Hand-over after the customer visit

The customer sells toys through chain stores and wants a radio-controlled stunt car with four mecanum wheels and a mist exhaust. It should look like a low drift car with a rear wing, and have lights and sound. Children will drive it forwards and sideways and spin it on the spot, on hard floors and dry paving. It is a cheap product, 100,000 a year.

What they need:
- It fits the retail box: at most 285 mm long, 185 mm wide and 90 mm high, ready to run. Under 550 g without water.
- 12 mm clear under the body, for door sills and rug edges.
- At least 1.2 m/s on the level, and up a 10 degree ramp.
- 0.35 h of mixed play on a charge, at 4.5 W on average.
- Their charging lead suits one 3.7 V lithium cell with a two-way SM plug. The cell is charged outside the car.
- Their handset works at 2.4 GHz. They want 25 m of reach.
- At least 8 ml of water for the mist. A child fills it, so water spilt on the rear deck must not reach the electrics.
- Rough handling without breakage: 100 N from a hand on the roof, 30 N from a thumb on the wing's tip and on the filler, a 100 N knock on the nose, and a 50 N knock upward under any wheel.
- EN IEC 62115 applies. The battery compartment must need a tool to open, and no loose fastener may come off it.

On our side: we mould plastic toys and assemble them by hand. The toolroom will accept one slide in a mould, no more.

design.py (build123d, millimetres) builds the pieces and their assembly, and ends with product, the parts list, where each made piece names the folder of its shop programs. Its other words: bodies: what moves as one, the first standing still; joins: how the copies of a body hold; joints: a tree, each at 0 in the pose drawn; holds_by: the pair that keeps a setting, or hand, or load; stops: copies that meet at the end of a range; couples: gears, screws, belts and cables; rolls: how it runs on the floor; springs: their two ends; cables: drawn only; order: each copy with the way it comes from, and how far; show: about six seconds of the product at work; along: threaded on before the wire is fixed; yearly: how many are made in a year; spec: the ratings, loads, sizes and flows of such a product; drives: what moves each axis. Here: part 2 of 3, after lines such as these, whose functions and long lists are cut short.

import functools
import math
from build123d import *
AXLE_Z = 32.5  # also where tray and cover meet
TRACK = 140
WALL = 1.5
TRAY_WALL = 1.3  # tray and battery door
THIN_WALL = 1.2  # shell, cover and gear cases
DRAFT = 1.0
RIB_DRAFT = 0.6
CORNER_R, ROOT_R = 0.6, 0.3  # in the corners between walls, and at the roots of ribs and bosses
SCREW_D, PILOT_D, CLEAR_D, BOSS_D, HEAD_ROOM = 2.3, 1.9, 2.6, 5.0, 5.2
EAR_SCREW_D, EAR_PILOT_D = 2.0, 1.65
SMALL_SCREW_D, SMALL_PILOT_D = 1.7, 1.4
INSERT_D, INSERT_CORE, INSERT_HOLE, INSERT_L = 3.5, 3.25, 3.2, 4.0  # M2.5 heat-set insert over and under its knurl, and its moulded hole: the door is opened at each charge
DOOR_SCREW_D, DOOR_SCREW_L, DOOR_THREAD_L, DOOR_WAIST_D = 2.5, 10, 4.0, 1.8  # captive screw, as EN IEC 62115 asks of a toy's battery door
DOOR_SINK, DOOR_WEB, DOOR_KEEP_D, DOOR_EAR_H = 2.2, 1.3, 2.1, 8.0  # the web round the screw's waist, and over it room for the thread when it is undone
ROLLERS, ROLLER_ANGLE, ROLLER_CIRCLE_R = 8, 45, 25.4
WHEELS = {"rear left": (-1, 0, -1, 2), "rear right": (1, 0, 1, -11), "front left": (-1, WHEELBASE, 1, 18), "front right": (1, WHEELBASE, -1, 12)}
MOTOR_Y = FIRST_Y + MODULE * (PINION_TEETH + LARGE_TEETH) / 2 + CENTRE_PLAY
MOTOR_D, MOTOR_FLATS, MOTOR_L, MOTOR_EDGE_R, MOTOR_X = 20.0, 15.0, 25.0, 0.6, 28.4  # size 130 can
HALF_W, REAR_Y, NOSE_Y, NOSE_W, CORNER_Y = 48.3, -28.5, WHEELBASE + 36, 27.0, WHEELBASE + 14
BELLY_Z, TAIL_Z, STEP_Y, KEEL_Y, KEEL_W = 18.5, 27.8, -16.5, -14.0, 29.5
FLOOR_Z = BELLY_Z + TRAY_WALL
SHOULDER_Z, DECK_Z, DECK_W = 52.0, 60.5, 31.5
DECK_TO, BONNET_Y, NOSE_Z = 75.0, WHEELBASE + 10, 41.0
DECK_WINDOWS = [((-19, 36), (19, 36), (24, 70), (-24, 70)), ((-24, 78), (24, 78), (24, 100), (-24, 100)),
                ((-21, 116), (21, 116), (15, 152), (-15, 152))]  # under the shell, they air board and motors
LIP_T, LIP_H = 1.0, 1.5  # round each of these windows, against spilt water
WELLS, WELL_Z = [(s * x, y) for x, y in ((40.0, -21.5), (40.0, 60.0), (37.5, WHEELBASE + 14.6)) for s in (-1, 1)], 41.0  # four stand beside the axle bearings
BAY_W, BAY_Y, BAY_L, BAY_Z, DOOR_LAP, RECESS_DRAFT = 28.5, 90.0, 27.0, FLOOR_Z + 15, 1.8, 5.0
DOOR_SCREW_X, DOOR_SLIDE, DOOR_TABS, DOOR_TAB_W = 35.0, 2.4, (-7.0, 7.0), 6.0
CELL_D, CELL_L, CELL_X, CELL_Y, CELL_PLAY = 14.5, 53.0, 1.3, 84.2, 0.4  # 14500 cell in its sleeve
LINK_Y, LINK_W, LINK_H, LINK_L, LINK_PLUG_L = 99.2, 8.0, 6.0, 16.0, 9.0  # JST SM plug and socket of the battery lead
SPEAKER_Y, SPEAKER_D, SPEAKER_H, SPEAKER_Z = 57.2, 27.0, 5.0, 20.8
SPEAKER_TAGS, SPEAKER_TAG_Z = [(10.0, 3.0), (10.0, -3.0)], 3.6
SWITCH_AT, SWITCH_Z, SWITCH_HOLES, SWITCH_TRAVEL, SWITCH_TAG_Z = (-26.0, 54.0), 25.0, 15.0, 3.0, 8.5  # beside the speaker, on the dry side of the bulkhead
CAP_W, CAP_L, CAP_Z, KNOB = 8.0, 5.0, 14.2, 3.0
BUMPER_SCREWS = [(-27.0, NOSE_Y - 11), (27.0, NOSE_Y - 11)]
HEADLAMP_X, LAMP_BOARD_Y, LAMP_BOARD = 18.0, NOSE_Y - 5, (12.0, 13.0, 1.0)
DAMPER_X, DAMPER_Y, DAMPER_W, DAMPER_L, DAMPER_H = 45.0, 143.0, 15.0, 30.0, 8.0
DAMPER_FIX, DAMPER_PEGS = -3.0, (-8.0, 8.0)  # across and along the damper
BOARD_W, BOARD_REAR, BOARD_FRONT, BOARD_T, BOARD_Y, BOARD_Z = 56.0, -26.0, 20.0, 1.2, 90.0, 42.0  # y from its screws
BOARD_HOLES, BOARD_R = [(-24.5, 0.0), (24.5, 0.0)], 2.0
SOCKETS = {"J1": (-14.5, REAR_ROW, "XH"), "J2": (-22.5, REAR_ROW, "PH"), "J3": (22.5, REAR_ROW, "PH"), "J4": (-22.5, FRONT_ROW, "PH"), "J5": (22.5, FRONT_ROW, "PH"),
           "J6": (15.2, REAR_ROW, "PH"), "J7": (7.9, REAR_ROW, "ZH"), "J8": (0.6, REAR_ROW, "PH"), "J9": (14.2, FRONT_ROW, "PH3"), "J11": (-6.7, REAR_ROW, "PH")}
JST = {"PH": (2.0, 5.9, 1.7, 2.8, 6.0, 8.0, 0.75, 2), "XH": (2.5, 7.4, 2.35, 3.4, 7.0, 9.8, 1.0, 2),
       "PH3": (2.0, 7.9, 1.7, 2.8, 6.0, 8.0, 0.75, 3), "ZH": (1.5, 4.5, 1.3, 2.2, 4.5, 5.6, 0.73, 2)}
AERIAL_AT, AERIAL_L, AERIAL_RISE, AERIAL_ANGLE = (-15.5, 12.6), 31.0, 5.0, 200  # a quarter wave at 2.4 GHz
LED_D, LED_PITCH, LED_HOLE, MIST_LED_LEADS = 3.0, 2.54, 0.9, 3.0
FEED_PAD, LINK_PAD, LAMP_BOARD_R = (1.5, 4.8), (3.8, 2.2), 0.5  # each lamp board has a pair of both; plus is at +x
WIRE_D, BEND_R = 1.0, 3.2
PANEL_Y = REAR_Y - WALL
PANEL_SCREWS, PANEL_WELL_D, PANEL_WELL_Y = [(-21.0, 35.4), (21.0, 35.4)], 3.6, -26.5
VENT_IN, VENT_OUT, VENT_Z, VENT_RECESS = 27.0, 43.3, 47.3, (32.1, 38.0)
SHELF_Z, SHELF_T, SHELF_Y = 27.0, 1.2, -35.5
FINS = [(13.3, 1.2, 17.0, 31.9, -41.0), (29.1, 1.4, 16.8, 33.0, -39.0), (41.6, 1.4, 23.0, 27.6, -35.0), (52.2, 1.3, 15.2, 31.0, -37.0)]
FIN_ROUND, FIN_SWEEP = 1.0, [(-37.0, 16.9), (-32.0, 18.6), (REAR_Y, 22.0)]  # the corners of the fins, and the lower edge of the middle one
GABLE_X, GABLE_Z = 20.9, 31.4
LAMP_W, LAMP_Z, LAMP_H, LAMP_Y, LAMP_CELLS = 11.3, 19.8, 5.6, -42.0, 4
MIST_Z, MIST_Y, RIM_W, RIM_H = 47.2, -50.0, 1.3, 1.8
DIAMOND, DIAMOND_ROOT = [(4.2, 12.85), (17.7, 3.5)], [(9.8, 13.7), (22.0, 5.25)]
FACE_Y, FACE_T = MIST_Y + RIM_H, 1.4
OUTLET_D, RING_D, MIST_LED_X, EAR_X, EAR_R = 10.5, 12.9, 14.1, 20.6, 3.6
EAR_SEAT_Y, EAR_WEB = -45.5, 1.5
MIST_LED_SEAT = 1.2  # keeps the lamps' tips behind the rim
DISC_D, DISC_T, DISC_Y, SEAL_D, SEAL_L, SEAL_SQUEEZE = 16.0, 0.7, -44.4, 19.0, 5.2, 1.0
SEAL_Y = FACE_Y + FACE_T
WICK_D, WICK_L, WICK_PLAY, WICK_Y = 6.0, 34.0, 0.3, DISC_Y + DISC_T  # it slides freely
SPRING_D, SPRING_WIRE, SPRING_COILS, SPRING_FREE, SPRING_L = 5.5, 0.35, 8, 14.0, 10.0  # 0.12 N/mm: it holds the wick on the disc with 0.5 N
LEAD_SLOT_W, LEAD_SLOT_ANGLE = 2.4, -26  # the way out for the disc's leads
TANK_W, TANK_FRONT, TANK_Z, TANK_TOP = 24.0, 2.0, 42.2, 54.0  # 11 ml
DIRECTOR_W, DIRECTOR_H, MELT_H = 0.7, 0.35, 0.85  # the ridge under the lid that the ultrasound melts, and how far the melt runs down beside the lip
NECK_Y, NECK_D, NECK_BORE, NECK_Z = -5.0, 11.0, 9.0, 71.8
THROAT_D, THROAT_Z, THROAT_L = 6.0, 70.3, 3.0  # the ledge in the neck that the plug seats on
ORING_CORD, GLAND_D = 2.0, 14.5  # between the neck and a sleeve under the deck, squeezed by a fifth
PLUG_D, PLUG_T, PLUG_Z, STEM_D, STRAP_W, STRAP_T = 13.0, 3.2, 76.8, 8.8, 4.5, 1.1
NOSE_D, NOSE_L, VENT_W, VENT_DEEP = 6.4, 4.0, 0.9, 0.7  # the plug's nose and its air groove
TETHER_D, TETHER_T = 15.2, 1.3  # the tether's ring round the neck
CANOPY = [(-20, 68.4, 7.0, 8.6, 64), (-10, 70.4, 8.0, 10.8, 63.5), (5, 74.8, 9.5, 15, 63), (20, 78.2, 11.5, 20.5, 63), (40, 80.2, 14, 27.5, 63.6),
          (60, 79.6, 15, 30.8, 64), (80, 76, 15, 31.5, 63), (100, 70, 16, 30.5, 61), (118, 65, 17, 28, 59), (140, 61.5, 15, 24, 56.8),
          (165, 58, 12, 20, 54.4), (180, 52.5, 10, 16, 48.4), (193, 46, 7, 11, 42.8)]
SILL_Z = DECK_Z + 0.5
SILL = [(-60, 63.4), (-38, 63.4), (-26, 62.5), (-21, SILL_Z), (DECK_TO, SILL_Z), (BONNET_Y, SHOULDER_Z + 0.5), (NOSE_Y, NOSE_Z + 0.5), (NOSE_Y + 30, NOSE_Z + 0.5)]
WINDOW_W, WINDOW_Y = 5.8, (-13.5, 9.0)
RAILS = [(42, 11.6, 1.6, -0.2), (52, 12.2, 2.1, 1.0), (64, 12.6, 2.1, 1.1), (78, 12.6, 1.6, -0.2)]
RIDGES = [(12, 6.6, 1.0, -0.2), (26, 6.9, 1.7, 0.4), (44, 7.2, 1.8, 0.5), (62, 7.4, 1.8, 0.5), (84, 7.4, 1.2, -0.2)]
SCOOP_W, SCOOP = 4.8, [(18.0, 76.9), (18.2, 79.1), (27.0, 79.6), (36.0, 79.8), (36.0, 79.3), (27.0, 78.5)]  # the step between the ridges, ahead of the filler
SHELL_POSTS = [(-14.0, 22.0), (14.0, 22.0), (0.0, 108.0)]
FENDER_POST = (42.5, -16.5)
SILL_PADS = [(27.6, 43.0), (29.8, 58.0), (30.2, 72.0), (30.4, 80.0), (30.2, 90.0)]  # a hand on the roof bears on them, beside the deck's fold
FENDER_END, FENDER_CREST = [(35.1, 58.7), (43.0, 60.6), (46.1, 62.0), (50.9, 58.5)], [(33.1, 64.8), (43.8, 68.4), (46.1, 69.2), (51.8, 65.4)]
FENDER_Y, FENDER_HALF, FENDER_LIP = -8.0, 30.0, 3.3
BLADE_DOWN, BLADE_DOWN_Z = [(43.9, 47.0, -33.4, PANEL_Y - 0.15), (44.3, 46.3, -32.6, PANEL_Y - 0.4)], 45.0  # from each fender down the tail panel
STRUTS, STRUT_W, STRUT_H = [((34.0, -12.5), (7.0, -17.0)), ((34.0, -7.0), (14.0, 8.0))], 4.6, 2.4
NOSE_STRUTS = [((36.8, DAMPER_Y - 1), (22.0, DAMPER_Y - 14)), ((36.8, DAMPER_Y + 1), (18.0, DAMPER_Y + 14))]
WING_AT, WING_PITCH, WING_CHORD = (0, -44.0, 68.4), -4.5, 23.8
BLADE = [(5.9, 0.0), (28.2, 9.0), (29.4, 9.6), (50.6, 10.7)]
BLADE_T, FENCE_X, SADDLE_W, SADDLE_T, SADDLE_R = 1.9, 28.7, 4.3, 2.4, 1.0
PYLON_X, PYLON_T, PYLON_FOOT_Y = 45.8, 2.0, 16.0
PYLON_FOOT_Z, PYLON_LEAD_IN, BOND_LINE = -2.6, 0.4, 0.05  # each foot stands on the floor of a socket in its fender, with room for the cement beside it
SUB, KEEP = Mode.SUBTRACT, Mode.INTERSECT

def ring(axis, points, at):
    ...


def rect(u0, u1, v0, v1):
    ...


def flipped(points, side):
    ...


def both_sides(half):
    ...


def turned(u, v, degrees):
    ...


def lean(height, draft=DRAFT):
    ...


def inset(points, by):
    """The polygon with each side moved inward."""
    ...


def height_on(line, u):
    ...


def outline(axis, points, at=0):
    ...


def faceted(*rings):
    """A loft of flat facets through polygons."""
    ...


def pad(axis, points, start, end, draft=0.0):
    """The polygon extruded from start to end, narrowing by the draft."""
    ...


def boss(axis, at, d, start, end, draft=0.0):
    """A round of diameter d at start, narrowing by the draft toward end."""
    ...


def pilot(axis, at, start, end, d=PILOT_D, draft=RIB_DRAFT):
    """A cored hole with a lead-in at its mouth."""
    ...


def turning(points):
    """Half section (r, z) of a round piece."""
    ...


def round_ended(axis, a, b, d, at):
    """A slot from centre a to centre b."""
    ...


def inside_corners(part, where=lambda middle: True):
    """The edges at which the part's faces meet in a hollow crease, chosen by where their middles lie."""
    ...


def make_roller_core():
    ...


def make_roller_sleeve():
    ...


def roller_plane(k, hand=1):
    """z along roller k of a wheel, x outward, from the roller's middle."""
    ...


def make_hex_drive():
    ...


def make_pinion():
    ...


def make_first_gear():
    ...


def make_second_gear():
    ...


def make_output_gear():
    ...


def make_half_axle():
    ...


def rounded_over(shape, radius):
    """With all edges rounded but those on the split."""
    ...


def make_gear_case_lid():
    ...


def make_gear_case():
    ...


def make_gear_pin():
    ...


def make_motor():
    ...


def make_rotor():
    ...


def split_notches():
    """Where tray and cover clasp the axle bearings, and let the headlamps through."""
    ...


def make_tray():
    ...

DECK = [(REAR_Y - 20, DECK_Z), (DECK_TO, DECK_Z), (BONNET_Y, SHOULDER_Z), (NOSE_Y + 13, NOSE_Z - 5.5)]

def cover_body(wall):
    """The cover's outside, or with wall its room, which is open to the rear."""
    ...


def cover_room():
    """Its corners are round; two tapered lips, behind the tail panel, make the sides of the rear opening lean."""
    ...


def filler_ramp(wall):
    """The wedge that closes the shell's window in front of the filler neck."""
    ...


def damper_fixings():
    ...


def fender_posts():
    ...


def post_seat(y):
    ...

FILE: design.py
def make_cover():
    with BuildPart() as cover:
        add(cover_body(0))
        fillet(inside_corners(cover.part), CORNER_R)
        add(filler_ramp(0))
        for y in (SHELL_POSTS[-1][1] + s * 4 for s in (-1, 1)):  # ribs across the deck, beside the front post
            deck = height_on(DECK, y)
            add(pad("z", rect(-28, 28, y - 0.55, y + 0.55), deck - 0.5, deck + 7, RIB_DRAFT) & pad("y", both_sides([(27, deck - 0.5), (27, deck + 0.8), (10, deck + 6)]), y - 1, y + 1))
        add([pad("z", inset(window, -LIP_T - 0.1), SHOULDER_Z, DECK_Z + LIP_H + 1, RIB_DRAFT) & Pos(Z=LIP_H) * cover_body(0) for window in DECK_WINDOWS])
        fillet(inside_corners(cover.part), ROOT_R)
        add([boss("z", (x, y), 7, post_seat(y), post_seat(y) - 1.4, -10) for x, y in SHELL_POSTS if y > DECK_TO])
        add([pad("z", rect(s * x - 1.1, s * x + 1.1, y - 3, y + 3), SILL_Z + 1, SHOULDER_Z + 1, -DRAFT) & under_sill() for x, y in SILL_PADS for s in (-1, 1)])
        add([cover_room(), filler_ramp(THIN_WALL)], mode=SUB)
        add([boss("z", (x, y), 6, post_seat(y) - 0.6, post_seat(y) - 2.5, DRAFT) for x, y in SHELL_POSTS if y > DECK_TO])
        add([boss("z", at, BOSS_D, WELL_Z, DECK_Z, -DRAFT) & cover_body(THIN_WALL / 2) for at in WELLS])
        add([pad("z", rect(x, math.copysign(HALF_W, x), y - 0.5, y + 0.5), WELL_Z + 1.5, SHOULDER_Z, -RIB_DRAFT) & cover_body(THIN_WALL / 2) for x, y in WELLS])  # webs to the wall
        fillet(inside_corners(cover.part, lambda at: any(abs(at.Y - y) < BOSS_D * 0.6 and at.X / x > 0.9 for x, y in WELLS)), ROOT_R)
        add([pilot("z", (x, y), WELL_Z, min(SHOULDER_Z, height_on(DECK, y + 1)) - THIN_WALL - 0.1) for x, y in WELLS], mode=SUB)
        add([boss("z", (x, y), CLEAR_D, post_seat(y) - 3, post_seat(y)) for x, y in SHELL_POSTS], mode=SUB)
        add([boss("z", at, CLEAR_D, SHOULDER_Z - THIN_WALL, SHOULDER_Z) for at in (*damper_fixings(), *fender_posts())], mode=SUB)
        add([pad("z", window, DECK_Z + LIP_H + 0.5, SHOULDER_Z - 0.5, RIB_DRAFT) for window in DECK_WINDOWS], mode=SUB)
        # the sleeve for the O-ring round the filler neck
        mouth = TANK_TOP + WALL + 0.2
        add(boss("z", (0, NECK_Y), GLAND_D + 2 * THIN_WALL, DECK_Z - THIN_WALL, mouth, RIB_DRAFT))
        fillet(inside_corners(cover.part, lambda at: math.dist((at.X, at.Y), (0, NECK_Y)) < GLAND_D * 0.6 and at.Z < DECK_Z - 1), ROOT_R)
        add([pilot("z", (0, NECK_Y), mouth, DECK_Z - THIN_WALL, GLAND_D), boss("z", (0, NECK_Y), NECK_D + 0.7, DECK_Z - THIN_WALL, DECK_Z)], mode=SUB)
        add(split_notches(), mode=SUB)
    return cover.part


DOOR_W = BAY_W + DOOR_LAP - 0.2


def door_counterbore():
    return boss("z", (DOOR_SCREW_X, 0), 2 * DOOR_SCREW_D + 0.5, 0, DOOR_SINK, DRAFT)


def make_battery_door():
    """The screw is driven once through the narrow hole in the ear, and then stays in it."""
    x0, x1, half, ear, web = -DOOR_W, DOOR_W, BAY_L / 2 + DOOR_LAP - 0.2, (DOOR_SCREW_X, 0), DOOR_SINK + DOOR_WEB
    with BuildPart() as door:
        add(pad("z", rect(x0, x1, -half, half), 0, TRAY_WALL, DRAFT))
        add([pad("z", rect(x1 - 1, DOOR_SCREW_X, -3.5, 3.5), 0, TRAY_WALL, DRAFT), boss("z", ear, 7.8, 0, web, DRAFT), boss("z", ear, 6.2, web, DOOR_EAR_H, DRAFT)])
        tab = [(1.6, -0.5), (1.6, 1.4), (-1.9, 1.4), (-1.9, 0.6), (-1.2, 0.2), (0, 0.2), (0, -0.5)]
        add([pad("y", [(x0 + u, TRAY_WALL + v) for u, v in tab], y - DOOR_TAB_W / 2, y + DOOR_TAB_W / 2) for y in DOOR_TABS])
        add([door_counterbore(), boss("z", ear, DOOR_KEEP_D, DOOR_SINK, web), boss("z", ear, DOOR_SCREW_D + 0.4, web, DOOR_EAR_H, -DRAFT)], mode=SUB)
        add([pad("z", rect(x, x + 1.2, -6, 6), 0, 0.3, 20) for x in (15, 18, 21)], mode=SUB)  # thumb grip
    return door.part


def make_switch_cap():
    """A light push fit on the knob; its flange, inside the belly, is what keeps it on."""
    flange = FLOOR_Z + 0.1 - CAP_Z
    with BuildPart() as cap:
        add(pad("z", rect(-CAP_W / 2, CAP_W / 2, -CAP_L / 2, CAP_L / 2), flange, 0, DRAFT))
        add(pad("z", rect(-5.4, 5.4, -3.7, 3.7), flange, flange + 1.1, DRAFT))
        add(pad("z", rect(-2.8, 2.8, -2.8, 2.8), flange, flange + 2.9, DRAFT))
        add(pad("z", inset(rect(-KNOB / 2, KNOB / 2, -KNOB / 2, KNOB / 2), 0.015), flange + 2.9, flange), mode=SUB)
        add(pad("z", rect(-1.2, 1.2, -1.2, 1.2), flange, WALL, DRAFT), mode=SUB)
    return cap.part


def make_bumper():
    edge = [(44, NOSE_Y - 10), (44, NOSE_Y + 7), (14, NOSE_Y + 16)]
    plan = both_sides([(16, NOSE_Y - 3), (22, NOSE_Y - 16), (33, NOSE_Y - 16), *edge])
    lip = edge + flipped(edge, -1)[::-1]
    with BuildPart() as bumper:
        add(pad("z", plan, BELLY_Z, BELLY_Z - WALL, DRAFT))
        add(pad("z", lip, BELLY_Z, BELLY_Z + 10, DRAFT) - pad("z", [(x, y - 5 * (y < NOSE_Y)) for x, y in inset(lip, 1.6)], BELLY_Z, BELLY_Z + 10, -DRAFT))
        add(pad("x", [(NOSE_Y - 20, 0), (NOSE_Y - 20, BELLY_Z + 9), (NOSE_Y, BELLY_Z + 9), (NOSE_Y + 8, BELLY_Z + 4), (NOSE_Y + 17, BELLY_Z + 3), (NOSE_Y + 17, 0)], -60, 60), mode=KEEP)
        add([pad("z", rect(x - 0.55, x + 0.55, NOSE_Y - 0.1, height_on(edge[:0:-1], max(abs(x), 14)) - 1), BELLY_Z, BELLY_Z + 2.8, DRAFT) for x in (-24, -10, 10, 24)])
        add([boss("z", at, CLEAR_D, BELLY_Z - WALL, BELLY_Z) for at in BUMPER_SCREWS], mode=SUB)
    return bumper.part


def damper_body(wall):
    wide, long = DAMPER_W / 2, DAMPER_L / 2
    section = both_sides([(wide + 0.1, -3), (wide - 0.2, DAMPER_H - 2.6), (wide - 2.4, DAMPER_H)])
    side_view = both_sides([(long + 0.3, -3), (long - 0.4, DAMPER_H - 2), (long - 3, DAMPER_H + 2)])
    return pad("y", inset(section, wall), -20, 20) & pad("x", inset(side_view, wall), -9, 9) & pad("z", rect(-20, 20, -20, 20), 0, 20)


def make_damper():
    """A dummy; turned end for end, one moulding serves both sides."""
    with BuildPart() as damper:
        add(damper_body(0))
        add([boss("y", (0, DAMPER_H - 4), 10.4, y - 0.6, y + 0.6) & pad("z", rect(-9, 9, -9, 9), DAMPER_H - 0.8, 20) for y in (-6, -3, 0, 3, 6)])  # coils
        add([pad("z", rect(-1.3, 1.3, s * 8.4, s * 12.6), DAMPER_H - 0.8, DAMPER_H + 2.6, 4) for s in (-1, 1)])
        add(rounded_over(damper_body(THIN_WALL), CORNER_R), mode=SUB)
        add(boss("z", (DAMPER_FIX, 0), 4.6, 0, DAMPER_H - 1, -DRAFT))
        add([boss("z", (DAMPER_FIX, y), CLEAR_D - 0.2, -THIN_WALL, DAMPER_H - 1, -RIB_DRAFT) for y in DAMPER_PEGS])
        add(pilot("z", (DAMPER_FIX, 0), 0, DAMPER_H - THIN_WALL), mode=SUB)
    return damper.part


# ======== Tail

def diamond(corners):
    (x0, z0), (x1, z1) = corners
    return both_sides([(x0, MIST_Z + z0), (x1, MIST_Z + z1), (x1, MIST_Z - z1), (x0, MIST_Z - z0)])


def bulge(side):
    """One of the two faceted humps beside the mist housing."""
    back = PANEL_Y + 0.5
    lower = [(20.6, back), (21.9, -31.5), (26.7, -33.0), (34.2, -31.0), (34.6, back)]
    crest = [(19.6, back), (20.4, -30.1), (25.5, -30.3), (31.0, -30.1), (31.3, back)]
    foot = [(22.6, back), (23.4, -30.6), (26.7, -31.6), (31.4, -30.3), (31.8, back)]
    return faceted(*(ring("z", flipped(plan, side), z) for plan, z in ((foot, 47.7), (lower, 49.4), (lower, 56.8), (crest, DECK_Z - 0.1))))


def bulge_hollow(side):
    return pad("y", flipped(rect(26.2, 32, 49.6, 56.4), side), REAR_Y, PANEL_Y - 0.3, 10)


def housing_footprint(side):
    return pad("y", flipped([(15, MIST_Z + 12), (21.9, MIST_Z + 6.8), (22.3, MIST_Z + 4), (24, MIST_Z + 2.9), (24.8, MIST_Z + 0.9), (24.8, 40), (15, 40)], side), PANEL_Y, -36, -DRAFT)


def lamp_box(wall):
    return pad("y", inset(rect(-LAMP_W, LAMP_W, LAMP_Z, LAMP_Z + LAMP_H), wall), LAMP_Y + wall * 1.3, REAR_Y, -RIB_DRAFT)


def lamp_hollows():
    return [lamp_box(1.1), *(pad("y", flipped(rect(3, 12.2, 25.9, 28.0), s), REAR_Y, -33.6, 2) for s in (-1, 1))]


def fin(side, x, thick, low, high, rear):
    blade = pad("y", flipped(rect(x - thick / 2 - 0.08, x + thick / 2 + 0.08, low, high), side), REAR_Y, rear, RIB_DRAFT)
    blade = blade.fillet(FIN_ROUND, blade.faces().sort_by(Axis.Y)[0].edges().filter_by(Axis.X))
    return blade.fillet(0.4, blade.faces().sort_by(Axis.Y)[0].edges().filter_by(Axis.Z))


def under_fin(side):
    """What the sweep of the middle fin leaves free."""
    x, (y, z) = FINS[1][0], FIN_SWEEP[0]
    return pad("x", [(y + 0.3, z - 8), *FIN_SWEEP, (REAR_Y + 1, FIN_SWEEP[-1][1] + 1), (REAR_Y + 1, z - 8.5)], side * (x - 4), side * (x + 4))


def panel_wells():
    return [boss("y", at, PANEL_WELL_D, PANEL_WELL_Y, PANEL_Y, -DRAFT) for at in PANEL_SCREWS]


def make_tail_panel():
    plate = both_sides([(HALF_W, SHELF_Z), (HALF_W - 0.2, 60.4), (43.2, 60.6), (42.6, SHOULDER_Z), (35.0, SHOULDER_Z), (34.2, 57.0), (31.4, DECK_Z), (13.0, DECK_Z), (10.4, 62.3)])
    inner, middle, small, outer = FINS
    top = SHELF_Z + SHELF_T
    with BuildPart() as panel:
        add(pad("y", plate, REAR_Y, PANEL_Y, DRAFT))
        # hood over the mist housing
        hood = [(10.3, 62.2), (14.4, 59.4), (13.7, 58.4), (9.9, 61.05)]
        add(pad("y", hood + flipped(hood, -1)[::-1], PANEL_Y, -35, RIB_DRAFT))
        for s in (-1, 1):
            # dummy vent: recess, hood, two slats
            add(pad("y", flipped(rect(VENT_IN - 0.5, VENT_OUT + 0.2, *VENT_RECESS), s), PANEL_Y, PANEL_Y + 0.4, 10), mode=SUB)
            hood = [(VENT_IN - 0.4, VENT_Z - 1.4), (VENT_IN + 1, VENT_Z), (VENT_OUT - 1.3, VENT_Z), (VENT_OUT + 0.1, VENT_Z - 1.4), (VENT_OUT - 0.7, VENT_Z - 2.2),
                    (VENT_OUT - 1.8, VENT_Z - 1.15), (VENT_IN + 1.5, VENT_Z - 1.15), (VENT_IN + 0.4, VENT_Z - 2.2)]
            add(pad("y", flipped(hood, s), PANEL_Y, -36, RIB_DRAFT))
            add([pad("y", flipped(rect(VENT_IN + 1, VENT_OUT - 1.6, z, z + 1.1), s), PANEL_Y, y, RIB_DRAFT) for z, y in ((43.3, -34.5), (40.1, -33.5))])
            # diffuser: shelf, gable and fins
            add(pad("y", flipped(rect(middle[0], outer[0], SHELF_Z, top), s), REAR_Y, SHELF_Y, RIB_DRAFT))
            gable = [(inner[0], SHELF_Z - 0.1), (GABLE_X, GABLE_Z - 1.3), (middle[0], SHELF_Z), (middle[0], top + 0.1), (GABLE_X, GABLE_Z), (inner[0], top)]
            add(pad("y", flipped(gable, s), REAR_Y, -37, RIB_DRAFT))
            add([fin(s, *sizes) for sizes in FINS])
            add(under_fin(s), mode=SUB)
        # the notched shelf over the lamp
        add(pad("y", both_sides([(0.6, 27.2), (2.4, 29.2), (inner[0], 29.2), (inner[0], LAMP_Z + LAMP_H - 0.5)]), REAR_Y, -35, RIB_DRAFT))
        on_vents = lambda at: VENT_RECESS[1] + 1 < at.Z < SHOULDER_Z + 1
        on_diffuser = lambda at: (SHELF_Z - 0.1 if abs(at.X) > middle[0] else top - 0.6) < at.Z < VENT_RECESS[0] - 0.1
        for where in (on_vents, on_diffuser):
            fillet(inside_corners(panel.part, where), ROOT_R)
        for s in (-1, 1):
            add(bulge(s) - housing_footprint(s))
            add(bulge_hollow(s), mode=SUB)
            # the vent's side strips, the fins' gussets, and the end fin's run along the tray
            add([pad("y", flipped(rect(x, x + 1.8, 37.8, 42.6), s), PANEL_Y, PANEL_Y - 1.2, 5) for x in (VENT_IN - 0.5, VENT_OUT - 1.9)])
            add(pad("y", flipped([(middle[0], SHELF_Z + 0.3), (middle[0] + 3.4, SHELF_Z + 0.3), (middle[0], SHELF_Z - 2.4)], s), REAR_Y, PANEL_Y - 3, DRAFT))
            x, thick, low, high, _ = outer
            add(pad("y", flipped(rect(x - thick / 2 - 0.08, x + thick / 2 + 0.08, low, high), s), REAR_Y, -14, RIB_DRAFT) & pad("x", [(-29, 33), (-14, 29.6), (-14, 21), (-29, 13)], -60, 60))
            add(pad("y", flipped([(46.4, top - 0.5), (x, top - 0.5), (x, 17.2)], s), REAR_Y, REAR_Y - 2.4, DRAFT))
        # dummy centre lamp
        add(lamp_box(0))
        fillet(inside_corners(panel.part, lambda at: abs(at.X) < 1 and LAMP_Z + LAMP_H - 0.3 < at.Z < SHELF_Z - 0.5), ROOT_R)
        add(pad("y", rect(-inner[0], inner[0], LAMP_Z + 1.2, LAMP_Z + LAMP_H), REAR_Y, REAR_Y - 1.3, DRAFT))
        add(lamp_hollows(), mode=SUB)
        fillet(inside_corners(panel.part, lambda at: abs(at.X) < LAMP_W - 0.5 and LAMP_Z < at.Z < LAMP_Z + LAMP_H - 0.8), ROOT_R)
        pitch = 2 * (LAMP_W - 0.8) / LAMP_CELLS
        add([pad("y", inset(rect(k * pitch, (k + 1) * pitch, LAMP_Z + 0.3, LAMP_Z + LAMP_H - 0.3), 0.45), LAMP_Y, LAMP_Y + 0.4, 10) for k in range(-LAMP_CELLS // 2, LAMP_CELLS // 2)], mode=SUB)
        # wells for the screws, ways for the tank and the wires
        add([boss("y", at, PANEL_WELL_D + 2, REAR_Y - 0.5, PANEL_WELL_Y + WALL, DRAFT) for at in PANEL_SCREWS])
        add([*panel_wells(), *(boss("y", at, SMALL_SCREW_D + 0.2, PANEL_WELL_Y, PANEL_WELL_Y + WALL) for at in PANEL_SCREWS)], mode=SUB)
        add([boss("y", (0, MIST_Z), SEAL_D + 3.6, REAR_Y, PANEL_Y), *(boss("y", (s * EAR_X, MIST_Z), 4.6, REAR_Y, PANEL_Y) for s in (-1, 1))], mode=SUB)
    return panel.part


def mist_body(wall):
    return faceted(ring("y", inset(diamond(DIAMOND), wall), MIST_Y), ring("y", inset(diamond(DIAMOND_ROOT), wall), PANEL_Y))


def mist_room():
    """The housing's hollow, which runs out into the ears for the tank's bosses."""
    with BuildPart() as room:
        add(mist_body(FACE_T) & pad("y", rect(-17, 17, 0, 90), SEAL_Y, PANEL_Y, -DRAFT))
        loft([round_ended("y", (-EAR_X, MIST_Z), (EAR_X, MIST_Z), 4.6 + 2 * lean(y - EAR_SEAT_Y), y) for y in (EAR_SEAT_Y + EAR_WEB, PANEL_Y)], ruled=True)
    return room.part


def make_mist_housing():
    centre = (0, MIST_Z)
    with BuildPart() as housing:
        add(mist_body(0))
        for s in (-1, 1):
            ends = [round_ended("y", (s * 14, MIST_Z), (s * EAR_X, MIST_Z), 2 * (EAR_R + lean(y - FACE_Y)), y) for y in (FACE_Y + 0.2, PANEL_Y)]
            loft(ends, ruled=True)
            block = lambda x0, x1, z1, x2, z2: flipped([(x0, MIST_Z + z1), (x1, MIST_Z + z1), (x2, MIST_Z + z2), (x2, MIST_Z + 2), (x0, MIST_Z + 2)], s)
            add(faceted(ring("y", block(12, 17.3, 9.8, 21.4, 6.6), PANEL_Y), ring("y", block(12, 17.1, 9.6, 21.2, 6.4), -38.5), ring("y", block(12, 13.6, 7.6, 18.2, 4), -43)))
        add(mist_room(), mode=SUB)
        add([boss("y", (s * MIST_LED_X, MIST_Z), 5.6, SEAL_Y, SEAL_Y + MIST_LED_SEAT, 3) for s in (-1, 1)])
        for s in (-1, 1):
            add([boss("y", (s * EAR_X, MIST_Z), 4.8, FACE_Y, EAR_SEAT_Y, DRAFT), boss("y", (s * EAR_X, MIST_Z), EAR_SCREW_D + 0.3, EAR_SEAT_Y, EAR_SEAT_Y + EAR_WEB)], mode=SUB)
        # the sunk face with its ring, studs, side plates and ribs
        add(pad("y", inset(diamond(DIAMOND), RIM_W), MIST_Y, FACE_Y, 3), mode=SUB)
        add(boss("y", centre, RING_D, FACE_Y, FACE_Y - 0.8, 3))
        add([boss("y", (x, MIST_Z + z), 1.9, FACE_Y, FACE_Y - 0.6, 10) for x, z in (turned(7.1, 0, a) for a in range(45, 360, 90))])
        for s in (-1, 1):
            plate = [(12.4, 5.8), (11.6, 3.1), (7.6, 2.0), (7.6, -2.0), (11.6, -3.1), (12.4, -5.8), (16.8, -2.9), (16.8, 2.9)]
            add(pad("y", [(s * x, MIST_Z + z) for x, z in plate], FACE_Y, FACE_Y - 0.4, 5))
            add([pad("y", rect(t * x - 0.4, t * x + 0.4, MIST_Z + s * 8.4, MIST_Z + s * 11.9), FACE_Y, FACE_Y - 0.4, 10) for x in (1.4, 2.7, 4.1) for t in (-1, 1)])
        add([boss("y", centre, OUTLET_D, MIST_Y, SEAL_Y), *(boss("y", (s * MIST_LED_X, MIST_Z), LED_D + 0.2, MIST_Y, SEAL_Y + MIST_LED_SEAT) for s in (-1, 1))], mode=SUB)
    return housing.part


SEAT_Y = SEAL_Y + SEAL_L - SEAL_SQUEEZE
TANK_REAR = REAR_Y + 1.2
TANK_PLAN = both_sides([(TANK_W, TANK_REAR), (TANK_W, TANK_FRONT - 3), (TANK_W - 3, TANK_FRONT)])


def in_tank(play, depth, draft):
    """From the rim down, that far inside the tank's wall, with round corners."""
    shape = pad("z", inset(TANK_PLAN, WALL + play), TANK_TOP, TANK_TOP - depth, draft)
    return shape.fillet(WALL / 2 + 0.25 - play, shape.edges().filter_by(lambda e: abs((e % 0).Z) > 0.5))


def tank_room():
    room = in_tank(0, TANK_TOP - TANK_Z - WALL, DRAFT)
    return room.fillet(WALL / 2, room.edges().group_by(Axis.Z)[0])


def in_lead_slot(r, across):
    x, z = turned(r, across, LEAD_SLOT_ANGLE)
    return x, MIST_Z + z

def tank_bores():
    """The seal's seat with the notch for the leads, the wick's bore and the pilots of the two screws."""
    notch = pad("y", [in_lead_slot(*p) for p in rect(SEAL_D / 2 - 1, SEAL_D / 2 + 2, -LEAD_SLOT_W / 2, LEAD_SLOT_W / 2)], SEAT_Y - 0.4, SEAL_Y + 0.5, -DRAFT)
    wick_bore = boss("y", (0, MIST_Z), WICK_D + WICK_PLAY, TANK_REAR + 3, SEAT_Y, -RIB_DRAFT)
    return [boss("y", (0, MIST_Z), SEAL_D, SEAT_Y, SEAL_Y + 0.5, -DRAFT) + notch + wick_bore,
            *(pilot("y", (s * EAR_X, MIST_Z), EAR_SEAT_Y + EAR_WEB + 0.2, EAR_SEAT_Y + 10.6, EAR_PILOT_D) for s in (-1, 1))]


def make_tank():
    cup = SEAL_D / 2 + 1.3
    with BuildPart() as tank:
        add([pad("z", TANK_PLAN, MIST_Z, z, DRAFT) for z in (TANK_Z, TANK_TOP)])
        spout = [(0, SEAL_Y + 0.5), (cup, SEAL_Y + 0.7), (cup, SEAT_Y + 1.3), (4.6, SEAT_Y + 1.9), (4.6, TANK_REAR + 1), (0, TANK_REAR + 1)]
        revolve(outline("z", spout, MIST_Z), Axis((0, 0, MIST_Z), (0, 1, 0)))
        for s in (-1, 1):
            add([boss("y", (s * EAR_X, MIST_Z), 4.2, EAR_SEAT_Y + EAR_WEB + 0.2, REAR_Y), boss("y", (s * EAR_X, MIST_Z), 5.8, REAR_Y, TANK_REAR + 0.8)])
        add(tank_room(), mode=SUB)
        # a rail and two cheeks guide the wick and its spring
        guide, front = (WICK_D + WICK_PLAY) / 2, TANK_FRONT - 1
        add(pad("z", rect(-0.6, 0.6, TANK_REAR + 3.5, front), TANK_Z + 1, MIST_Z - guide, RIB_DRAFT))
        add([pad("z", rect(s * guide, s * (guide + 1.3), front - SPRING_FREE - 3, front), TANK_Z + 1, MIST_Z + 1.5, RIB_DRAFT) for s in (-1, 1)])
        fillet(inside_corners(tank.part, lambda at: at.Y > TANK_REAR + WALL), ROOT_R)
        add(tank_bores(), mode=SUB)
    return tank.part


def neck_room():
    return boss("z", (0, NECK_Y), NECK_BORE - 0.2, TANK_TOP - 5, THROAT_Z - THROAT_L, RIB_DRAFT)


def energy_director():
    """The ridge that the lid is moulded with, along the middle of the tank's rim."""
    middle = inset(TANK_PLAN, WALL / 2 + lean(TANK_TOP - MIST_Z) / 2)
    flank = lambda way: faceted(ring("z", inset(middle, way * DIRECTOR_W / 2), TANK_TOP), ring("z", inset(middle, way * 0.03), TANK_TOP - DIRECTOR_H))
    return flank(-1) - flank(1)


def tank_lid():
    with BuildPart() as lid:
        add(pad("z", inset(TANK_PLAN, lean(TANK_TOP - MIST_Z)), TANK_TOP, TANK_TOP + WALL, DRAFT))
        add(in_tank(0.15, 1.2, 3) - pad("z", inset(TANK_PLAN, WALL + 1.3), TANK_TOP, TANK_TOP - 1.2, -3))
        add(boss("z", (0, NECK_Y), NECK_D, NECK_Z, TANK_TOP + 1, -RIB_DRAFT))
        # two fingers keep the wick and its spring down in their guide
        add([pad("z", rect(-1.5, 1.5, y - 1.1, y), TANK_TOP, MIST_Z + (WICK_D + WICK_PLAY) / 2, DRAFT) for y in (WICK_Y + WICK_L - 1.5, WICK_Y + WICK_L + SPRING_L - 0.05)])
        add([neck_room(), pilot("z", (0, NECK_Y), THROAT_Z, THROAT_Z - THROAT_L, THROAT_D, 0), boss("z", (0, NECK_Y), NECK_BORE, THROAT_Z, NECK_Z, -DRAFT)], mode=SUB)
    return lid.part


def make_tank_lid():
    """As welded: the energy director has run into the gap round the lip."""
    with BuildPart() as lid:
        add(tank_lid())
        add(in_tank(0, MELT_H, DRAFT) - pad("z", inset(TANK_PLAN, WALL + 0.6), TANK_TOP, TANK_TOP - MELT_H))
    return lid.part


def make_disc_seal():
    lip, groove, end = DISC_Y - SEAL_Y, DISC_D / 2 - 0.05, SEAL_L - SEAL_SQUEEZE / 2
    with BuildPart() as seal:
        revolve(turning([(OUTLET_D / 2, -SEAL_SQUEEZE / 2), (SEAL_D / 2, -SEAL_SQUEEZE / 2), (SEAL_D / 2, end), (6.2, end), (6.2, lip + DISC_T), (groove, lip + DISC_T),
                         (groove, lip), (4.6, lip)]), Axis.Z)
        add(pad("z", rect(6.2, SEAL_D, -LEAD_SLOT_W / 2, LEAD_SLOT_W / 2), lip, -SEAL_SQUEEZE, -DRAFT), mode=SUB)
    return seal.part


def make_mist_disc():
    with BuildPart() as disc:
        revolve(turning([(0, DISC_T), (DISC_D / 2, DISC_T), (DISC_D / 2, 0), (4.2, 0), (4.2, DISC_T - 0.2), (0, DISC_T - 0.2)]), Axis.Z)
        with BuildSketch(Plane.XZ):
            with BuildLine():
                RadiusArc((0, -0.1), (2.2, DISC_T - 0.2), -4.4)
                Polyline((2.2, DISC_T - 0.2), (0, DISC_T - 0.2), (0, -0.1))
            make_face()
        revolve(axis=Axis.Z)
    return disc.part


def make_wick():
    with BuildPart() as wick:
        Cylinder(WICK_D / 2, WICK_L, align=(Align.CENTER, Align.CENTER, Align.MIN))
    return wick.part


def make_wick_spring():
    with BuildPart() as spring:
        Cylinder(SPRING_D / 2, SPRING_L, align=(Align.CENTER, Align.CENTER, Align.MIN))
        Hole(SPRING_D / 2 - SPRING_WIRE)
    return spring.part


def make_neck_seal():
    with BuildPart() as seal:
        Torus((NECK_D + ORING_CORD) / 2, ORING_CORD / 2)
    return seal.part


def make_filler_plug():
    """z = 0 is the underside of the cap; the stem's shoulder seats on the ledge in the neck.

    The tether's ring lies loose round the neck, caught under the shell: it rises with the plug until the nose is out.
    """
    stem, nose, seat, deck, eye = STEM_D / 2, NOSE_D / 2, THROAT_Z - PLUG_Z, DECK_Z - PLUG_Z, NECK_D / 2 + 0.35
    tip = seat - NOSE_L
    with BuildPart() as plug:
        with BuildSketch(Plane.XZ):
            with BuildLine():
                Polyline((PLUG_D / 2 - 0.4, 0), (stem, 0), (stem, seat), (nose, seat), (nose, tip + 0.8), (nose - 0.6, tip), (1.5, tip), (1.3, 0.8), (0, 0.8), (0, PLUG_T),
                         (PLUG_D / 2 - 1.6, PLUG_T))
                ThreePointArc((PLUG_D / 2 - 1.6, PLUG_T), (PLUG_D / 2 - 0.2, 1.7), (PLUG_D / 2 - 0.4, 0))
            make_face()
        revolve(axis=Axis.Z)
        add(pad("z", rect(-STRAP_W / 2, STRAP_W / 2, -eye - STRAP_T, -eye - 0.02), deck + 0.3, 0.9))
        add(pad("z", rect(-STRAP_W / 2, STRAP_W / 2, -eye - STRAP_T, -stem - 0.6), 0.05, 0.9))
        revolve(turning(rect(eye, TETHER_D / 2, deck, deck + TETHER_T)), Axis.Z)
        # air comes in as the water is used: up the nose, across the shoulder and up the whole stem
        vent = [(nose - VENT_DEEP, tip), (nose - VENT_DEEP, seat + VENT_DEEP), (stem - VENT_DEEP, seat + VENT_DEEP), (stem - VENT_DEEP, 0), (stem + 1, 0), (stem + 1, tip)]
        add(pad("x", vent, -VENT_W / 2, VENT_W / 2), mode=SUB)
    return plug.part


# ======== Shell and wing

def eased(rows, count):
    """Rows at even steps on a curve through the given ones that never overshoots them."""
    rates = [[(v - u) / (b[0] - a[0]) for u, v in zip(a, b)] for a, b in zip(rows, rows[1:])]
    slopes = [rates[0], *([2 * p * q / (p + q) if p * q > 0 else 0 for p, q in zip(a, b)] for a, b in zip(rates, rates[1:])), rates[-1]]
    for i in range(count):
        y = rows[0][0] + (rows[-1][0] - rows[0][0]) * i / (count - 1)
        k = min(sum(r[0] <= y for r in rows) - 1, len(rows) - 2)
        h = rows[k + 1][0] - rows[k][0]
        t = (y - rows[k][0]) / h
        yield [(1 + 2 * t) * (1 - t) ** 2 * a + t * (1 - t) ** 2 * h * p + t * t * (3 - 2 * t) * b + t * t * (t - 1) * h * q for a, b, p, q in zip(rows[k], rows[k + 1], slopes[k], slopes[k + 1])]


def canopy_section(y, top, roof, half, shoulder, wall):
    """A crowned roof, a rounded corner, a slightly hollow flank and a drafted skirt on each side."""
    corners = inset(both_sides([(half + lean(shoulder - 30, 3), 30), (half, shoulder), (roof, top - 0.06 * roof)]), wall)
    edges = []
    for s in (-1, 1):
        foot, knee, corner = (Vector(s * x, y, z) for x, z in corners[:3])
        upper, lower = corner - Vector(s * 0.22 * roof, 0, -0.02 * roof), corner + (knee - corner) * 0.18
        edges += [Edge.make_line(foot, knee), Edge.make_bezier(knee, (knee + lower) / 2 - Vector(0, 0, 0.035 * (half - roof)), lower), Edge.make_bezier(lower, corner, upper)]
    other = lambda p: Vector(-p.X, y, p.Z)
    return Face(Wire([*edges, Edge.make_three_point_arc(upper, (0, y, top - wall), other(upper)), Edge.make_line(foot, other(foot))]))


@functools.cache
def canopy(wall):
    body = Solid.make_loft([canopy_section(*row, wall).outer_wire() for row in eased(CANOPY, 21)])
    ends = [(CANOPY[0][0] + 0.02, 32), (CANOPY[0][0] + 0.62, 90), (NOSE_Y + 0.2, 90), (NOSE_Y + 1.9, 32)]
    return body & pad("x", inset(ends, wall), -45, 45)


def under_sill():
    return pad("x", [(SILL[0][0], 10), *SILL, (SILL[-1][0], 10)], -80, 80)


def fender_line(y):
    """Inner corner, crease, ridge and outer corner of the right fender at y."""
    rise = 1 - ((y - FENDER_Y) / FENDER_HALF) ** 2
    return [(a + (c - a) * rise, b + (d - b) * rise) for (a, b), (c, d) in zip(FENDER_END, FENDER_CREST)]


def fender_section(y):
    (xi, zi), crease, (xr, zr), (xo, zo) = fender_line(y)
    top = [(xi, zi), crease, (xr - 1.1, zr - 0.1), (xr - 0.8, zr + 0.5), (xr + 0.8, zr + 0.5), (xr + 1.1, zr - 0.4), (xo, zo)]
    return [(xi - 0.1, zi - FENDER_LIP), *top, (xo + 0.1, zo - FENDER_LIP + 0.6), *fender_underside(y)]


def fender_underside(y):
    (xi, zi), (xc, zc), (xr, zr), (xo, zo) = fender_line(y)
    return [(xo - 1.3, zo - FENDER_LIP + 0.6), (xo - 1.5, zo - 0.8), (xr, zr - 1.7), (xc, zc - WALL), (xi + 1.6, zi - 1.2), (xi + 1.3, zi - FENDER_LIP)]


def below_fender(y):
    line = fender_line(y)
    return [*((x, z - WALL / 2) for x, z in line), (line[-1][0], 40), (line[0][0], 40)]


def over_ridge(y):
    x, z = fender_line(y)[2]
    return rect(x, x + 3, z - 0.5, z + 2)


def along_fender(section, side, past=0.0):
    stations = [FENDER_Y + (FENDER_HALF + past) * k / 2 for k in range(-2, 3)]
    return [outline("y", flipped(section(y), side), y) for y in stations]


def strut_plan(a, b, side):
    across = Vector(b[1] - a[1], a[0] - b[0]).normalized() * (STRUT_W / 2)
    y = STRUT_W / 2 / abs(across.Y) * STRUT_W / 2
    return flipped([(a[0], a[1] - y), (a[0], a[1] + y), (b[0], b[1] + y), (b[0], b[1] - y)], side)


def strut(a, b, side):
    """A bar with a rounded back."""
    (x, y0), (_, y1), (far_x, far_y), _ = strut_plan(a, b, side)
    section = outline("x", [(y0, SILL_Z), (y1, SILL_Z), (y1 - 0.1, SILL_Z + STRUT_H), (y0 + 0.1, SILL_Z + STRUT_H)], x)
    return Solid.extrude(section.fillet_2d(STRUT_H * 0.6, section.vertices().group_by(Axis.Z)[-1]), (far_x - x, far_y - y1, 0))


def roof_bead(rows, side):
    """A rounded bead along the roof, which follows its crown."""
    sections, roofs = [], list(eased(CANOPY, 72))
    for y, x, half, high in rows:
        top, roof = (height_on([(row[0], row[k]) for row in roofs], y) for k in (1, 2))
        on = lambda u, up: Vector(side * u, y, top - 0.066 * u * u / roof + up)
        feet = on(x - half, -0.7), on(x + half, -0.7)
        sections.append(Wire([Edge.make_three_point_arc(feet[0], on(x, high), feet[1]), Edge.make_line(*feet[::-1])]))
    return Solid.make_loft(sections)


def tongue():
    """The tail of the shell, which the wing's saddle sits on."""
    bar = pad("x", [(-38, SILL_Z), (-38, tongue_top(-38)), (-19, tongue_top(-19)), (-19, SILL_Z)], -SADDLE_W + 0.1, SADDLE_W - 0.1)
    return bar.fillet(SADDLE_R, bar.faces().sort_by(Axis.Z)[-1].edges().sort_by(SortBy.LENGTH)[-2:])


def tongue_top(y):
    return WING_AT[2] - SADDLE_T / math.cos(math.radians(WING_PITCH)) + (y - WING_AT[1]) * math.tan(math.radians(WING_PITCH))


def pylon_socket(side, wall):
    """The blind socket for a pylon's foot, or with wall the boss round it, which joins the fender's blade and its post."""
    half, rear, front = PYLON_T / 2 + BOND_LINE, WING_AT[1] + PYLON_FOOT_Y - 0.5, WING_AT[1] + WING_CHORD + 0.1
    plan = rect(PYLON_X - half - wall, PYLON_X + half + wall, rear - 2 * wall, front + 2 * wall)
    floor = [(y, PYLON_FOOT_Z - lean(y, RIB_DRAFT) - wall) for y in (0, 2 * WING_CHORD)]
    over_floor = Location(WING_AT, (WING_PITCH, 0, 0)) * pad("x", [*floor, (2 * WING_CHORD, 20), (0, 20)], -60, 60)
    return pad("z", flipped(plan, side), SILL_Z + 1, 75, -RIB_DRAFT) & over_floor


def shell_window():
    with BuildSketch(Plane.XY.offset(SILL_Z)) as window:
        with Locations((0, sum(WINDOW_Y) / 2)):
            Rectangle(2 * WINDOW_W, WINDOW_Y[1] - WINDOW_Y[0])
        fillet(window.vertices().group_by(Axis.Y)[-1], 2.5)
    return Solid.extrude(window.sketch.face(), (0, 0, 25))


def make_shell():
    window = shell_window()
    with BuildPart() as shell:
        add(canopy(0))
        for s in (-1, 1):
            for feature in (roof_bead(RAILS, s), roof_bead(RIDGES, s), *(strut(a, b, s) for a, b in STRUTS)):
                add(feature)
            for a, b in NOSE_STRUTS:
                add(pad("z", strut_plan(a, b, s), 50, 62, RIB_DRAFT) & Pos(Z=STRUT_H) * under_sill())
        add(pad("x", SCOOP, -SCOOP_W, SCOOP_W))
        add(tongue())
        add(canopy(THIN_WALL), mode=SUB)
        # ribs carry the tongue on under the roof
        add([pad("z", rect(s * (SADDLE_W - 1.3), s * (SADDLE_W - 0.3), CANOPY[0][0], WINDOW_Y[0] - 0.5), SILL_Z, 75, -RIB_DRAFT) & canopy(THIN_WALL / 2) for s in (-1, 1)])
        add(under_sill(), mode=SUB)
        for s in (-1, 1):
            loft(along_fender(fender_section, s))
            below, above = (Solid.make_loft([face.outer_wire() for face in along_fender(section, s)]) for section in (below_fender, over_ridge))
            add(boss("z", (s * FENDER_POST[0], FENDER_POST[1]), BOSS_D, SHOULDER_Z, 80, -RIB_DRAFT) & below)
            root, tip = (flipped(rect(*sides), s) for sides in BLADE_DOWN)
            add(faceted([(x, y, fender_line(y)[2][1] - 1.3) for x, y in root], ring("z", tip, BLADE_DOWN_Z)))
            add(pylon_socket(s, THIN_WALL) & below)
            add(pylon_socket(s, 0), mode=SUB)
            add(Pos(X=s * THIN_WALL) * pylon_socket(s, 0) & above, mode=SUB)  # the ridge's bead stops beside the pylon
        add([boss("z", (x, y), BOSS_D, post_seat(y), 90, -DRAFT) & canopy(THIN_WALL / 2) for x, y in SHELL_POSTS])
        add([pilot("z", (x, y), post_seat(y), post_seat(y) + (11 if y < DECK_TO else 7.5)) for x, y in SHELL_POSTS], mode=SUB)
        add([window, *(pilot("z", at, SHOULDER_Z, SHOULDER_Z + 11) for at in fender_posts())], mode=SUB)
    return shell.part


def make_wing():
    def span(points, rear):
        return pad("y", points, rear, WING_CHORD, -RIB_DRAFT)

    with BuildPart() as wing:
        add(span(both_sides([(BLADE[0][0], 0), (7.5, -1.8), (5.6, -4.5), (SADDLE_W + 0.25, -4.5), (SADDLE_W + 0.25, -SADDLE_T + 0.25)]), 0))
        fillet([e for e in wing.edges() if e.length > WING_CHORD - 1 and abs(e.center().X) < SADDLE_W + 0.5 and e.center().Z > -SADDLE_T], SADDLE_R)
        for s in (-1, 1):
            (x0, z0), (x1, z1), (x2, z2), (x3, z3) = BLADE
            for blade in ([(x0 - 0.4, z0 - 0.2), (x1 + 0.4, z1), (x1 + 0.4, z1 - BLADE_T - 0.1), (x0 + 0.4, z0 - BLADE_T - 0.1)], [(x2 - 0.4, z2), (x3, z3), (x3, z3 - BLADE_T), (x2 - 0.4, z2 - BLADE_T)]):
                blade = flipped(blade, s)
                add([span(blade, 1.4), pad("y", blade, 1.4, 0.9, 40)])
            add(span(flipped(rect(FENCE_X - 0.8, FENCE_X + 0.8, 5.9, 12.0), s), 0))
            add(span(flipped([(50.3, 11.9), (51.7, 11.9), (51.1, 7.1), (49.6, 7.1)], s), 0))  # end plate
            inside, outside = PYLON_X - PYLON_T / 2 + 0.25, PYLON_X + PYLON_T / 2 - 0.25
            foot = [(outside, PYLON_FOOT_Z + PYLON_LEAD_IN), (outside - PYLON_LEAD_IN, PYLON_FOOT_Z), (inside + PYLON_LEAD_IN, PYLON_FOOT_Z), (inside, PYLON_FOOT_Z + PYLON_LEAD_IN)]
            pylon = [(50.6, 9.5), (50.9, 7.2), (48.3, 5.7), (outside, 3.4), *foot, (inside, 2.8), (45.6, 5.0), (47.9, 7.0), (48.1, 9.5)]
            add(span(flipped(pylon, s), 0) & pad("x", [(1.4, 12), (2, 7), (PYLON_FOOT_Y - 2, 3), (PYLON_FOOT_Y, 1), (PYLON_FOOT_Y, -4), (40, -4), (40, 12)], -60, 60))
    return wing.part


# ======== Boards and bought parts

def pin_row(series):
    pitch, *_, pins = JST[series]
    return [(k - (pins - 1) / 2) * pitch for k in range(pins)]


def socket_pins(ref):
    x, y, series = SOCKETS[ref]
    return [(x + along, y) for along in pin_row(series)]


def make_main_board():
    with BuildPart() as board:
        with BuildSketch():
            with Locations((0, (BOARD_REAR + BOARD_FRONT) / 2)):
                RectangleRounded(BOARD_W, BOARD_FRONT - BOARD_REAR, BOARD_R)
            with Locations(BOARD_HOLES):
                Circle(1.35, mode=SUB)
            for ref, (_, _, series) in SOCKETS.items():
                with Locations(socket_pins(ref)):
                    Circle(JST[series][6] / 2, mode=SUB)
            with Locations(AERIAL_AT):
                Circle(LED_HOLE / 2, mode=SUB)
        extrude(amount=BOARD_T)
    return board.part


def make_lamp_board():
    with BuildPart() as board:
        with BuildSketch():
            RectangleRounded(*LAMP_BOARD[:2], LAMP_BOARD_R)
            with Locations(both_sides([(LED_PITCH / 2, 0), FEED_PAD, LINK_PAD])):
                Circle(LED_HOLE / 2, mode=SUB)
        extrude(amount=LAMP_BOARD[2])
    return board.part


def make_socket(series):
    _, wide, back, front, high, _, hole, _ = JST[series]
    with BuildPart() as socket:
        add(pad("z", rect(-wide / 2, wide / 2, -front, back), 0, high))
        add(pad("z", rect(-wide / 2 + 0.6, wide / 2 - 0.6, -front + 0.6, back - 0.6), 1.5, high), mode=SUB)
        add(pad("z", rect(-0.6, 0.6, back - 0.6, back), 2.5, high), mode=SUB)  # keyway
        add([boss("z", (x, 0), hole - 0.2, 0, -3.2) for x in pin_row(series)])
    return socket.part


def make_plug(series):
    _, wide, back, front, high, mated, _, _ = JST[series]
    with BuildPart() as plug:
        add(pad("z", rect(-wide / 2 + 0.58, wide / 2 - 0.58, -front + 0.6, back - 0.6), 1.5, mated))
        add(pad("z", rect(-0.5, 0.5, back - 0.6, back), 3, mated))
        add(pad("z", rect(-wide / 2, wide / 2, -front + 0.6, back - 0.6), mated - 0.8, mated))
    return plug.part


def make_led(leads):
    with BuildPart() as led:
        add([boss("z", (0, 0), 3.8, 0, 1), boss("z", (0, 0), LED_D, 1, 5.2)])
        fillet(led.edges().sort_by(Axis.Z)[-1], LED_D / 2 - 0.05)
        with Locations((-LED_PITCH / 2, 0), (LED_PITCH / 2, 0)):
            Box(0.5, 0.5, leads, align=(Align.CENTER, Align.CENTER, Align.MAX))
    return led.part


def make_aerial():
    with BuildPart() as aerial:
        with BuildLine(Plane.XZ) as way:
            FilletPolyline((0, 0), (0, AERIAL_RISE), (AERIAL_L - AERIAL_RISE, AERIAL_RISE), radius=BEND_R)
        with BuildSketch():
            Circle(WIRE_D / 2 + 0.1)
        sweep(path=way.line)
        add(boss("z", (0, 0), 0.6, 0, -BOARD_T - 0.6))
    return aerial.part


def make_battery():
    with BuildPart() as cell:
        Cylinder(CELL_D / 2, CELL_L)
        fillet(cell.edges().filter_by(GeomType.CIRCLE), 1)
    return cell.part


def make_battery_socket():
    with BuildPart() as socket:
        add(pad("x", rect(-LINK_W / 2, LINK_W / 2, -LINK_H, 0), 0, LINK_L))
        add(pad("x", rect(-LINK_W / 2 + 1, LINK_W / 2 - 1, -LINK_H + 1, -1), 0, 6), mode=SUB)
    return socket.part


def make_battery_plug():
    with BuildPart() as plug:
        add(pad("x", rect(-LINK_W / 2 + 0.98, LINK_W / 2 - 0.98, -LINK_H + 1, -1), 0, 6))
        add(pad("x", rect(-LINK_W / 2 + 1.1, LINK_W / 2 - 1.1, -LINK_H + 0.4, -0.4), -LINK_PLUG_L, 0))
    return plug.part


def make_speaker():
    with BuildPart() as speaker:
        revolve(turning([(0, 1.2), (SPEAKER_D / 2 - 2, 0.4), (SPEAKER_D / 2 - 2, 0), (SPEAKER_D / 2, 0), (SPEAKER_D / 2, 2.4), (8, 3), (8, SPEAKER_H), (0, SPEAKER_H)]), Axis.Z)
        add([boss("z", at, 2, 2, SPEAKER_TAG_Z) for at in SPEAKER_TAGS])
    return speaker.part


def make_switch():
    """z = 0 is the face of its mounting plate."""
    with BuildPart() as switch:
        add([pad("z", rect(-2.9, 2.9, -9.75, 9.75), 0, 0.5), pad("z", rect(-2.9, 2.9, -5.4, 5.4), 0, 5.5)])
        add([pad("z", rect(-0.8, 0.8, y - 0.2, y + 0.2), 5.5, SWITCH_TAG_Z) for y in (-SWITCH_TRAVEL, 0, SWITCH_TRAVEL)])
        add([boss("z", (0, s * SWITCH_HOLES / 2), 2, 0, 0.5) for s in (-1, 1)], mode=SUB)
        add(pad("z", rect(-KNOB / 2 - 0.05, KNOB / 2 + 0.05, -(KNOB + SWITCH_TRAVEL) / 2, (KNOB + SWITCH_TRAVEL) / 2), 0, 0.5), mode=SUB)
        add(pad("z", rect(-2.25, 2.25, -4.8, 4.8), 0.5, 3.1), mode=SUB)
    return switch.part


def make_switch_slider():
    with BuildPart() as slider:
        add([pad("z", rect(-2.2, 2.2, -3.1, 3.1), 0.55, 3.05), pad("z", rect(-KNOB / 2, KNOB / 2, -KNOB / 2, KNOB / 2), 0.55, FLOOR_Z + 0.1 - SWITCH_Z)])
    return slider.part


def make_screw(d, length):
    """Pan head with a cross recess; the shank points to -z."""
    head, high = 0.95 * d, 0.83 * d
    with BuildPart() as screw:
        revolve(turning([(0, -length), (0.1 * d, -length), (d / 2, 0.8 * d - length), (d / 2, 0), (head, 0), (head, 0.55 * high), (0.66 * head, high), (0, high)]), Axis.Z)
        for turn in (0, 90):
            add(Rot(Z=turn) * pad("y", [(-0.6 * d, high), (0.6 * d, high), (0.15 * d, 0.25 * high), (-0.15 * d, 0.25 * high)], -0.13 * d, 0.13 * d), mode=SUB)
    return screw.part


def make_door_screw():
    """An ISO 7045 head on a waisted shank, which points to -z."""
    r, waist, thread = DOOR_SCREW_D / 2, DOOR_WAIST_D / 2, DOOR_THREAD_L - DOOR_SCREW_L
    with BuildPart() as screw:
        revolve(turning([(0, -DOOR_SCREW_L), (r - 0.3, -DOOR_SCREW_L), (r, 0.3 - DOOR_SCREW_L), (r, thread), (waist, thread), (waist, 0),
                         (2 * r, 0), (2 * r, 0.9), (1.45, 2.1), (0, 2.1)]), Axis.Z)
        for turn in (0, 90):
            add(Rot(Z=turn) * pad("y", [(-1.4, 2.1), (1.4, 2.1), (0.4, 0.5), (-0.4, 0.5)], -0.3, 0.3), mode=SUB)
    return screw.part


def make_insert():  # without the teeth of its knurl, which melt into the tray
    with BuildPart() as insert:
        add(boss("z", (0, 0), INSERT_CORE, 0, -INSERT_L))
        add(boss("z", (0, 0), DOOR_SCREW_D, 0, -INSERT_L), mode=SUB)
    return insert.part


# ======== Places

def pointing(origin, z_dir, x_dir=None):
    return Plane(origin, x_dir=x_dir, z_dir=z_dir).location


def wheel_place(side, y, hand, phase):
    return pointing((side * TRACK / 2, y, AXLE_Z), (side, 0, 0), (0, *turned(-1, 0, -phase)))


def case_place(y):
    return Location((0, y, AXLE_Z), (0, 0, 180 if y else 0))


def drive_place(wheel, x, along):
    """On a shaft of that wheel's drive, z outward, x toward the motor."""
    side, y = WHEELS[wheel][:2]
    inward = -1 if y else 1
    return pointing((side * x, y + inward * along, AXLE_Z), (side, 0, 0), (0, inward, 0))


def motor_place(wheel):
    """As drive_place, turned so that the terminals point up."""
    side, y = WHEELS[wheel][:2]
    return pointing((side * MOTOR_X, y + (-MOTOR_Y if y else MOTOR_Y), AXLE_Z), (side, 0, 0), (0, side, 0))


def hands(hand):
    return [w for w in WHEELS.values() if w[2] == hand]


UP, DOWN, FORWARD, BACK = (0, 0, 1), (0, 0, -1), (0, 1, 0), (0, -1, 0)
OVER = Rot(X=180)
ROLLER_PLACES = [wheel_place(*w) * roller_plane(k, w[2]) for w in WHEELS.values() for k in range(ROLLERS)]
BOARD_TOP = BOARD_Z + BOARD_T
SLIDER_AT = (SWITCH_AT[0], SWITCH_AT[1] - SWITCH_TRAVEL / 2)
socket_places = lambda series: [Location((x, BOARD_Y + y, BOARD_TOP)) for x, y, s in SOCKETS.values() if s == series]

if __name__ == "__main__":
    core, sleeve, axle, pin = make_roller_core(), make_roller_sleeve(), make_half_axle(), make_gear_pin()
    pinion, first, second, output = make_pinion(), make_first_gear(), make_second_gear(), make_output_gear()
    motor, rotor, case, case_lid, hex_drive, damper = make_motor(), make_rotor(), make_gear_case(), make_gear_case_lid(), make_hex_drive(), make_damper()
    lamp_board, headlamp, mist_lamp, ph_socket, ph_plug = make_lamp_board(), make_led(2.2), make_led(MIST_LED_LEADS), make_socket("PH"), make_plug("PH")
    long_screw, short_screw = make_screw(SCREW_D, 8), make_screw(SCREW_D, 6)
    ear_screw, panel_screw, switch_screw = make_screw(EAR_SCREW_D, 10), make_screw(SMALL_SCREW_D, 6), make_screw(SMALL_SCREW_D, 5)
    assembly = Compound(children=[
        Location() * make_tray(),  # Tray-1
        Location() * make_cover(),  # Cover-1
        Location() * make_shell(),  # Shell-1
        Location(WING_AT, (WING_PITCH, 0, 0)) * make_wing(),  # Wing-1
        Location() * make_tail_panel(),  # Tail panel-1
        Location() * make_bumper(),  # Bumper-1
        *[Location((s * DAMPER_X, DAMPER_Y, SHOULDER_Z), (0, 0, 90 - 90 * s)) * damper for s in (-1, 1)],  # Damper
        Location((0, BAY_Y, BELLY_Z)) * make_battery_door(),  # Battery door-1
        Location() * make_mist_housing(),  # Mist housing-1
        Location() * make_tank(),  # Tank-1
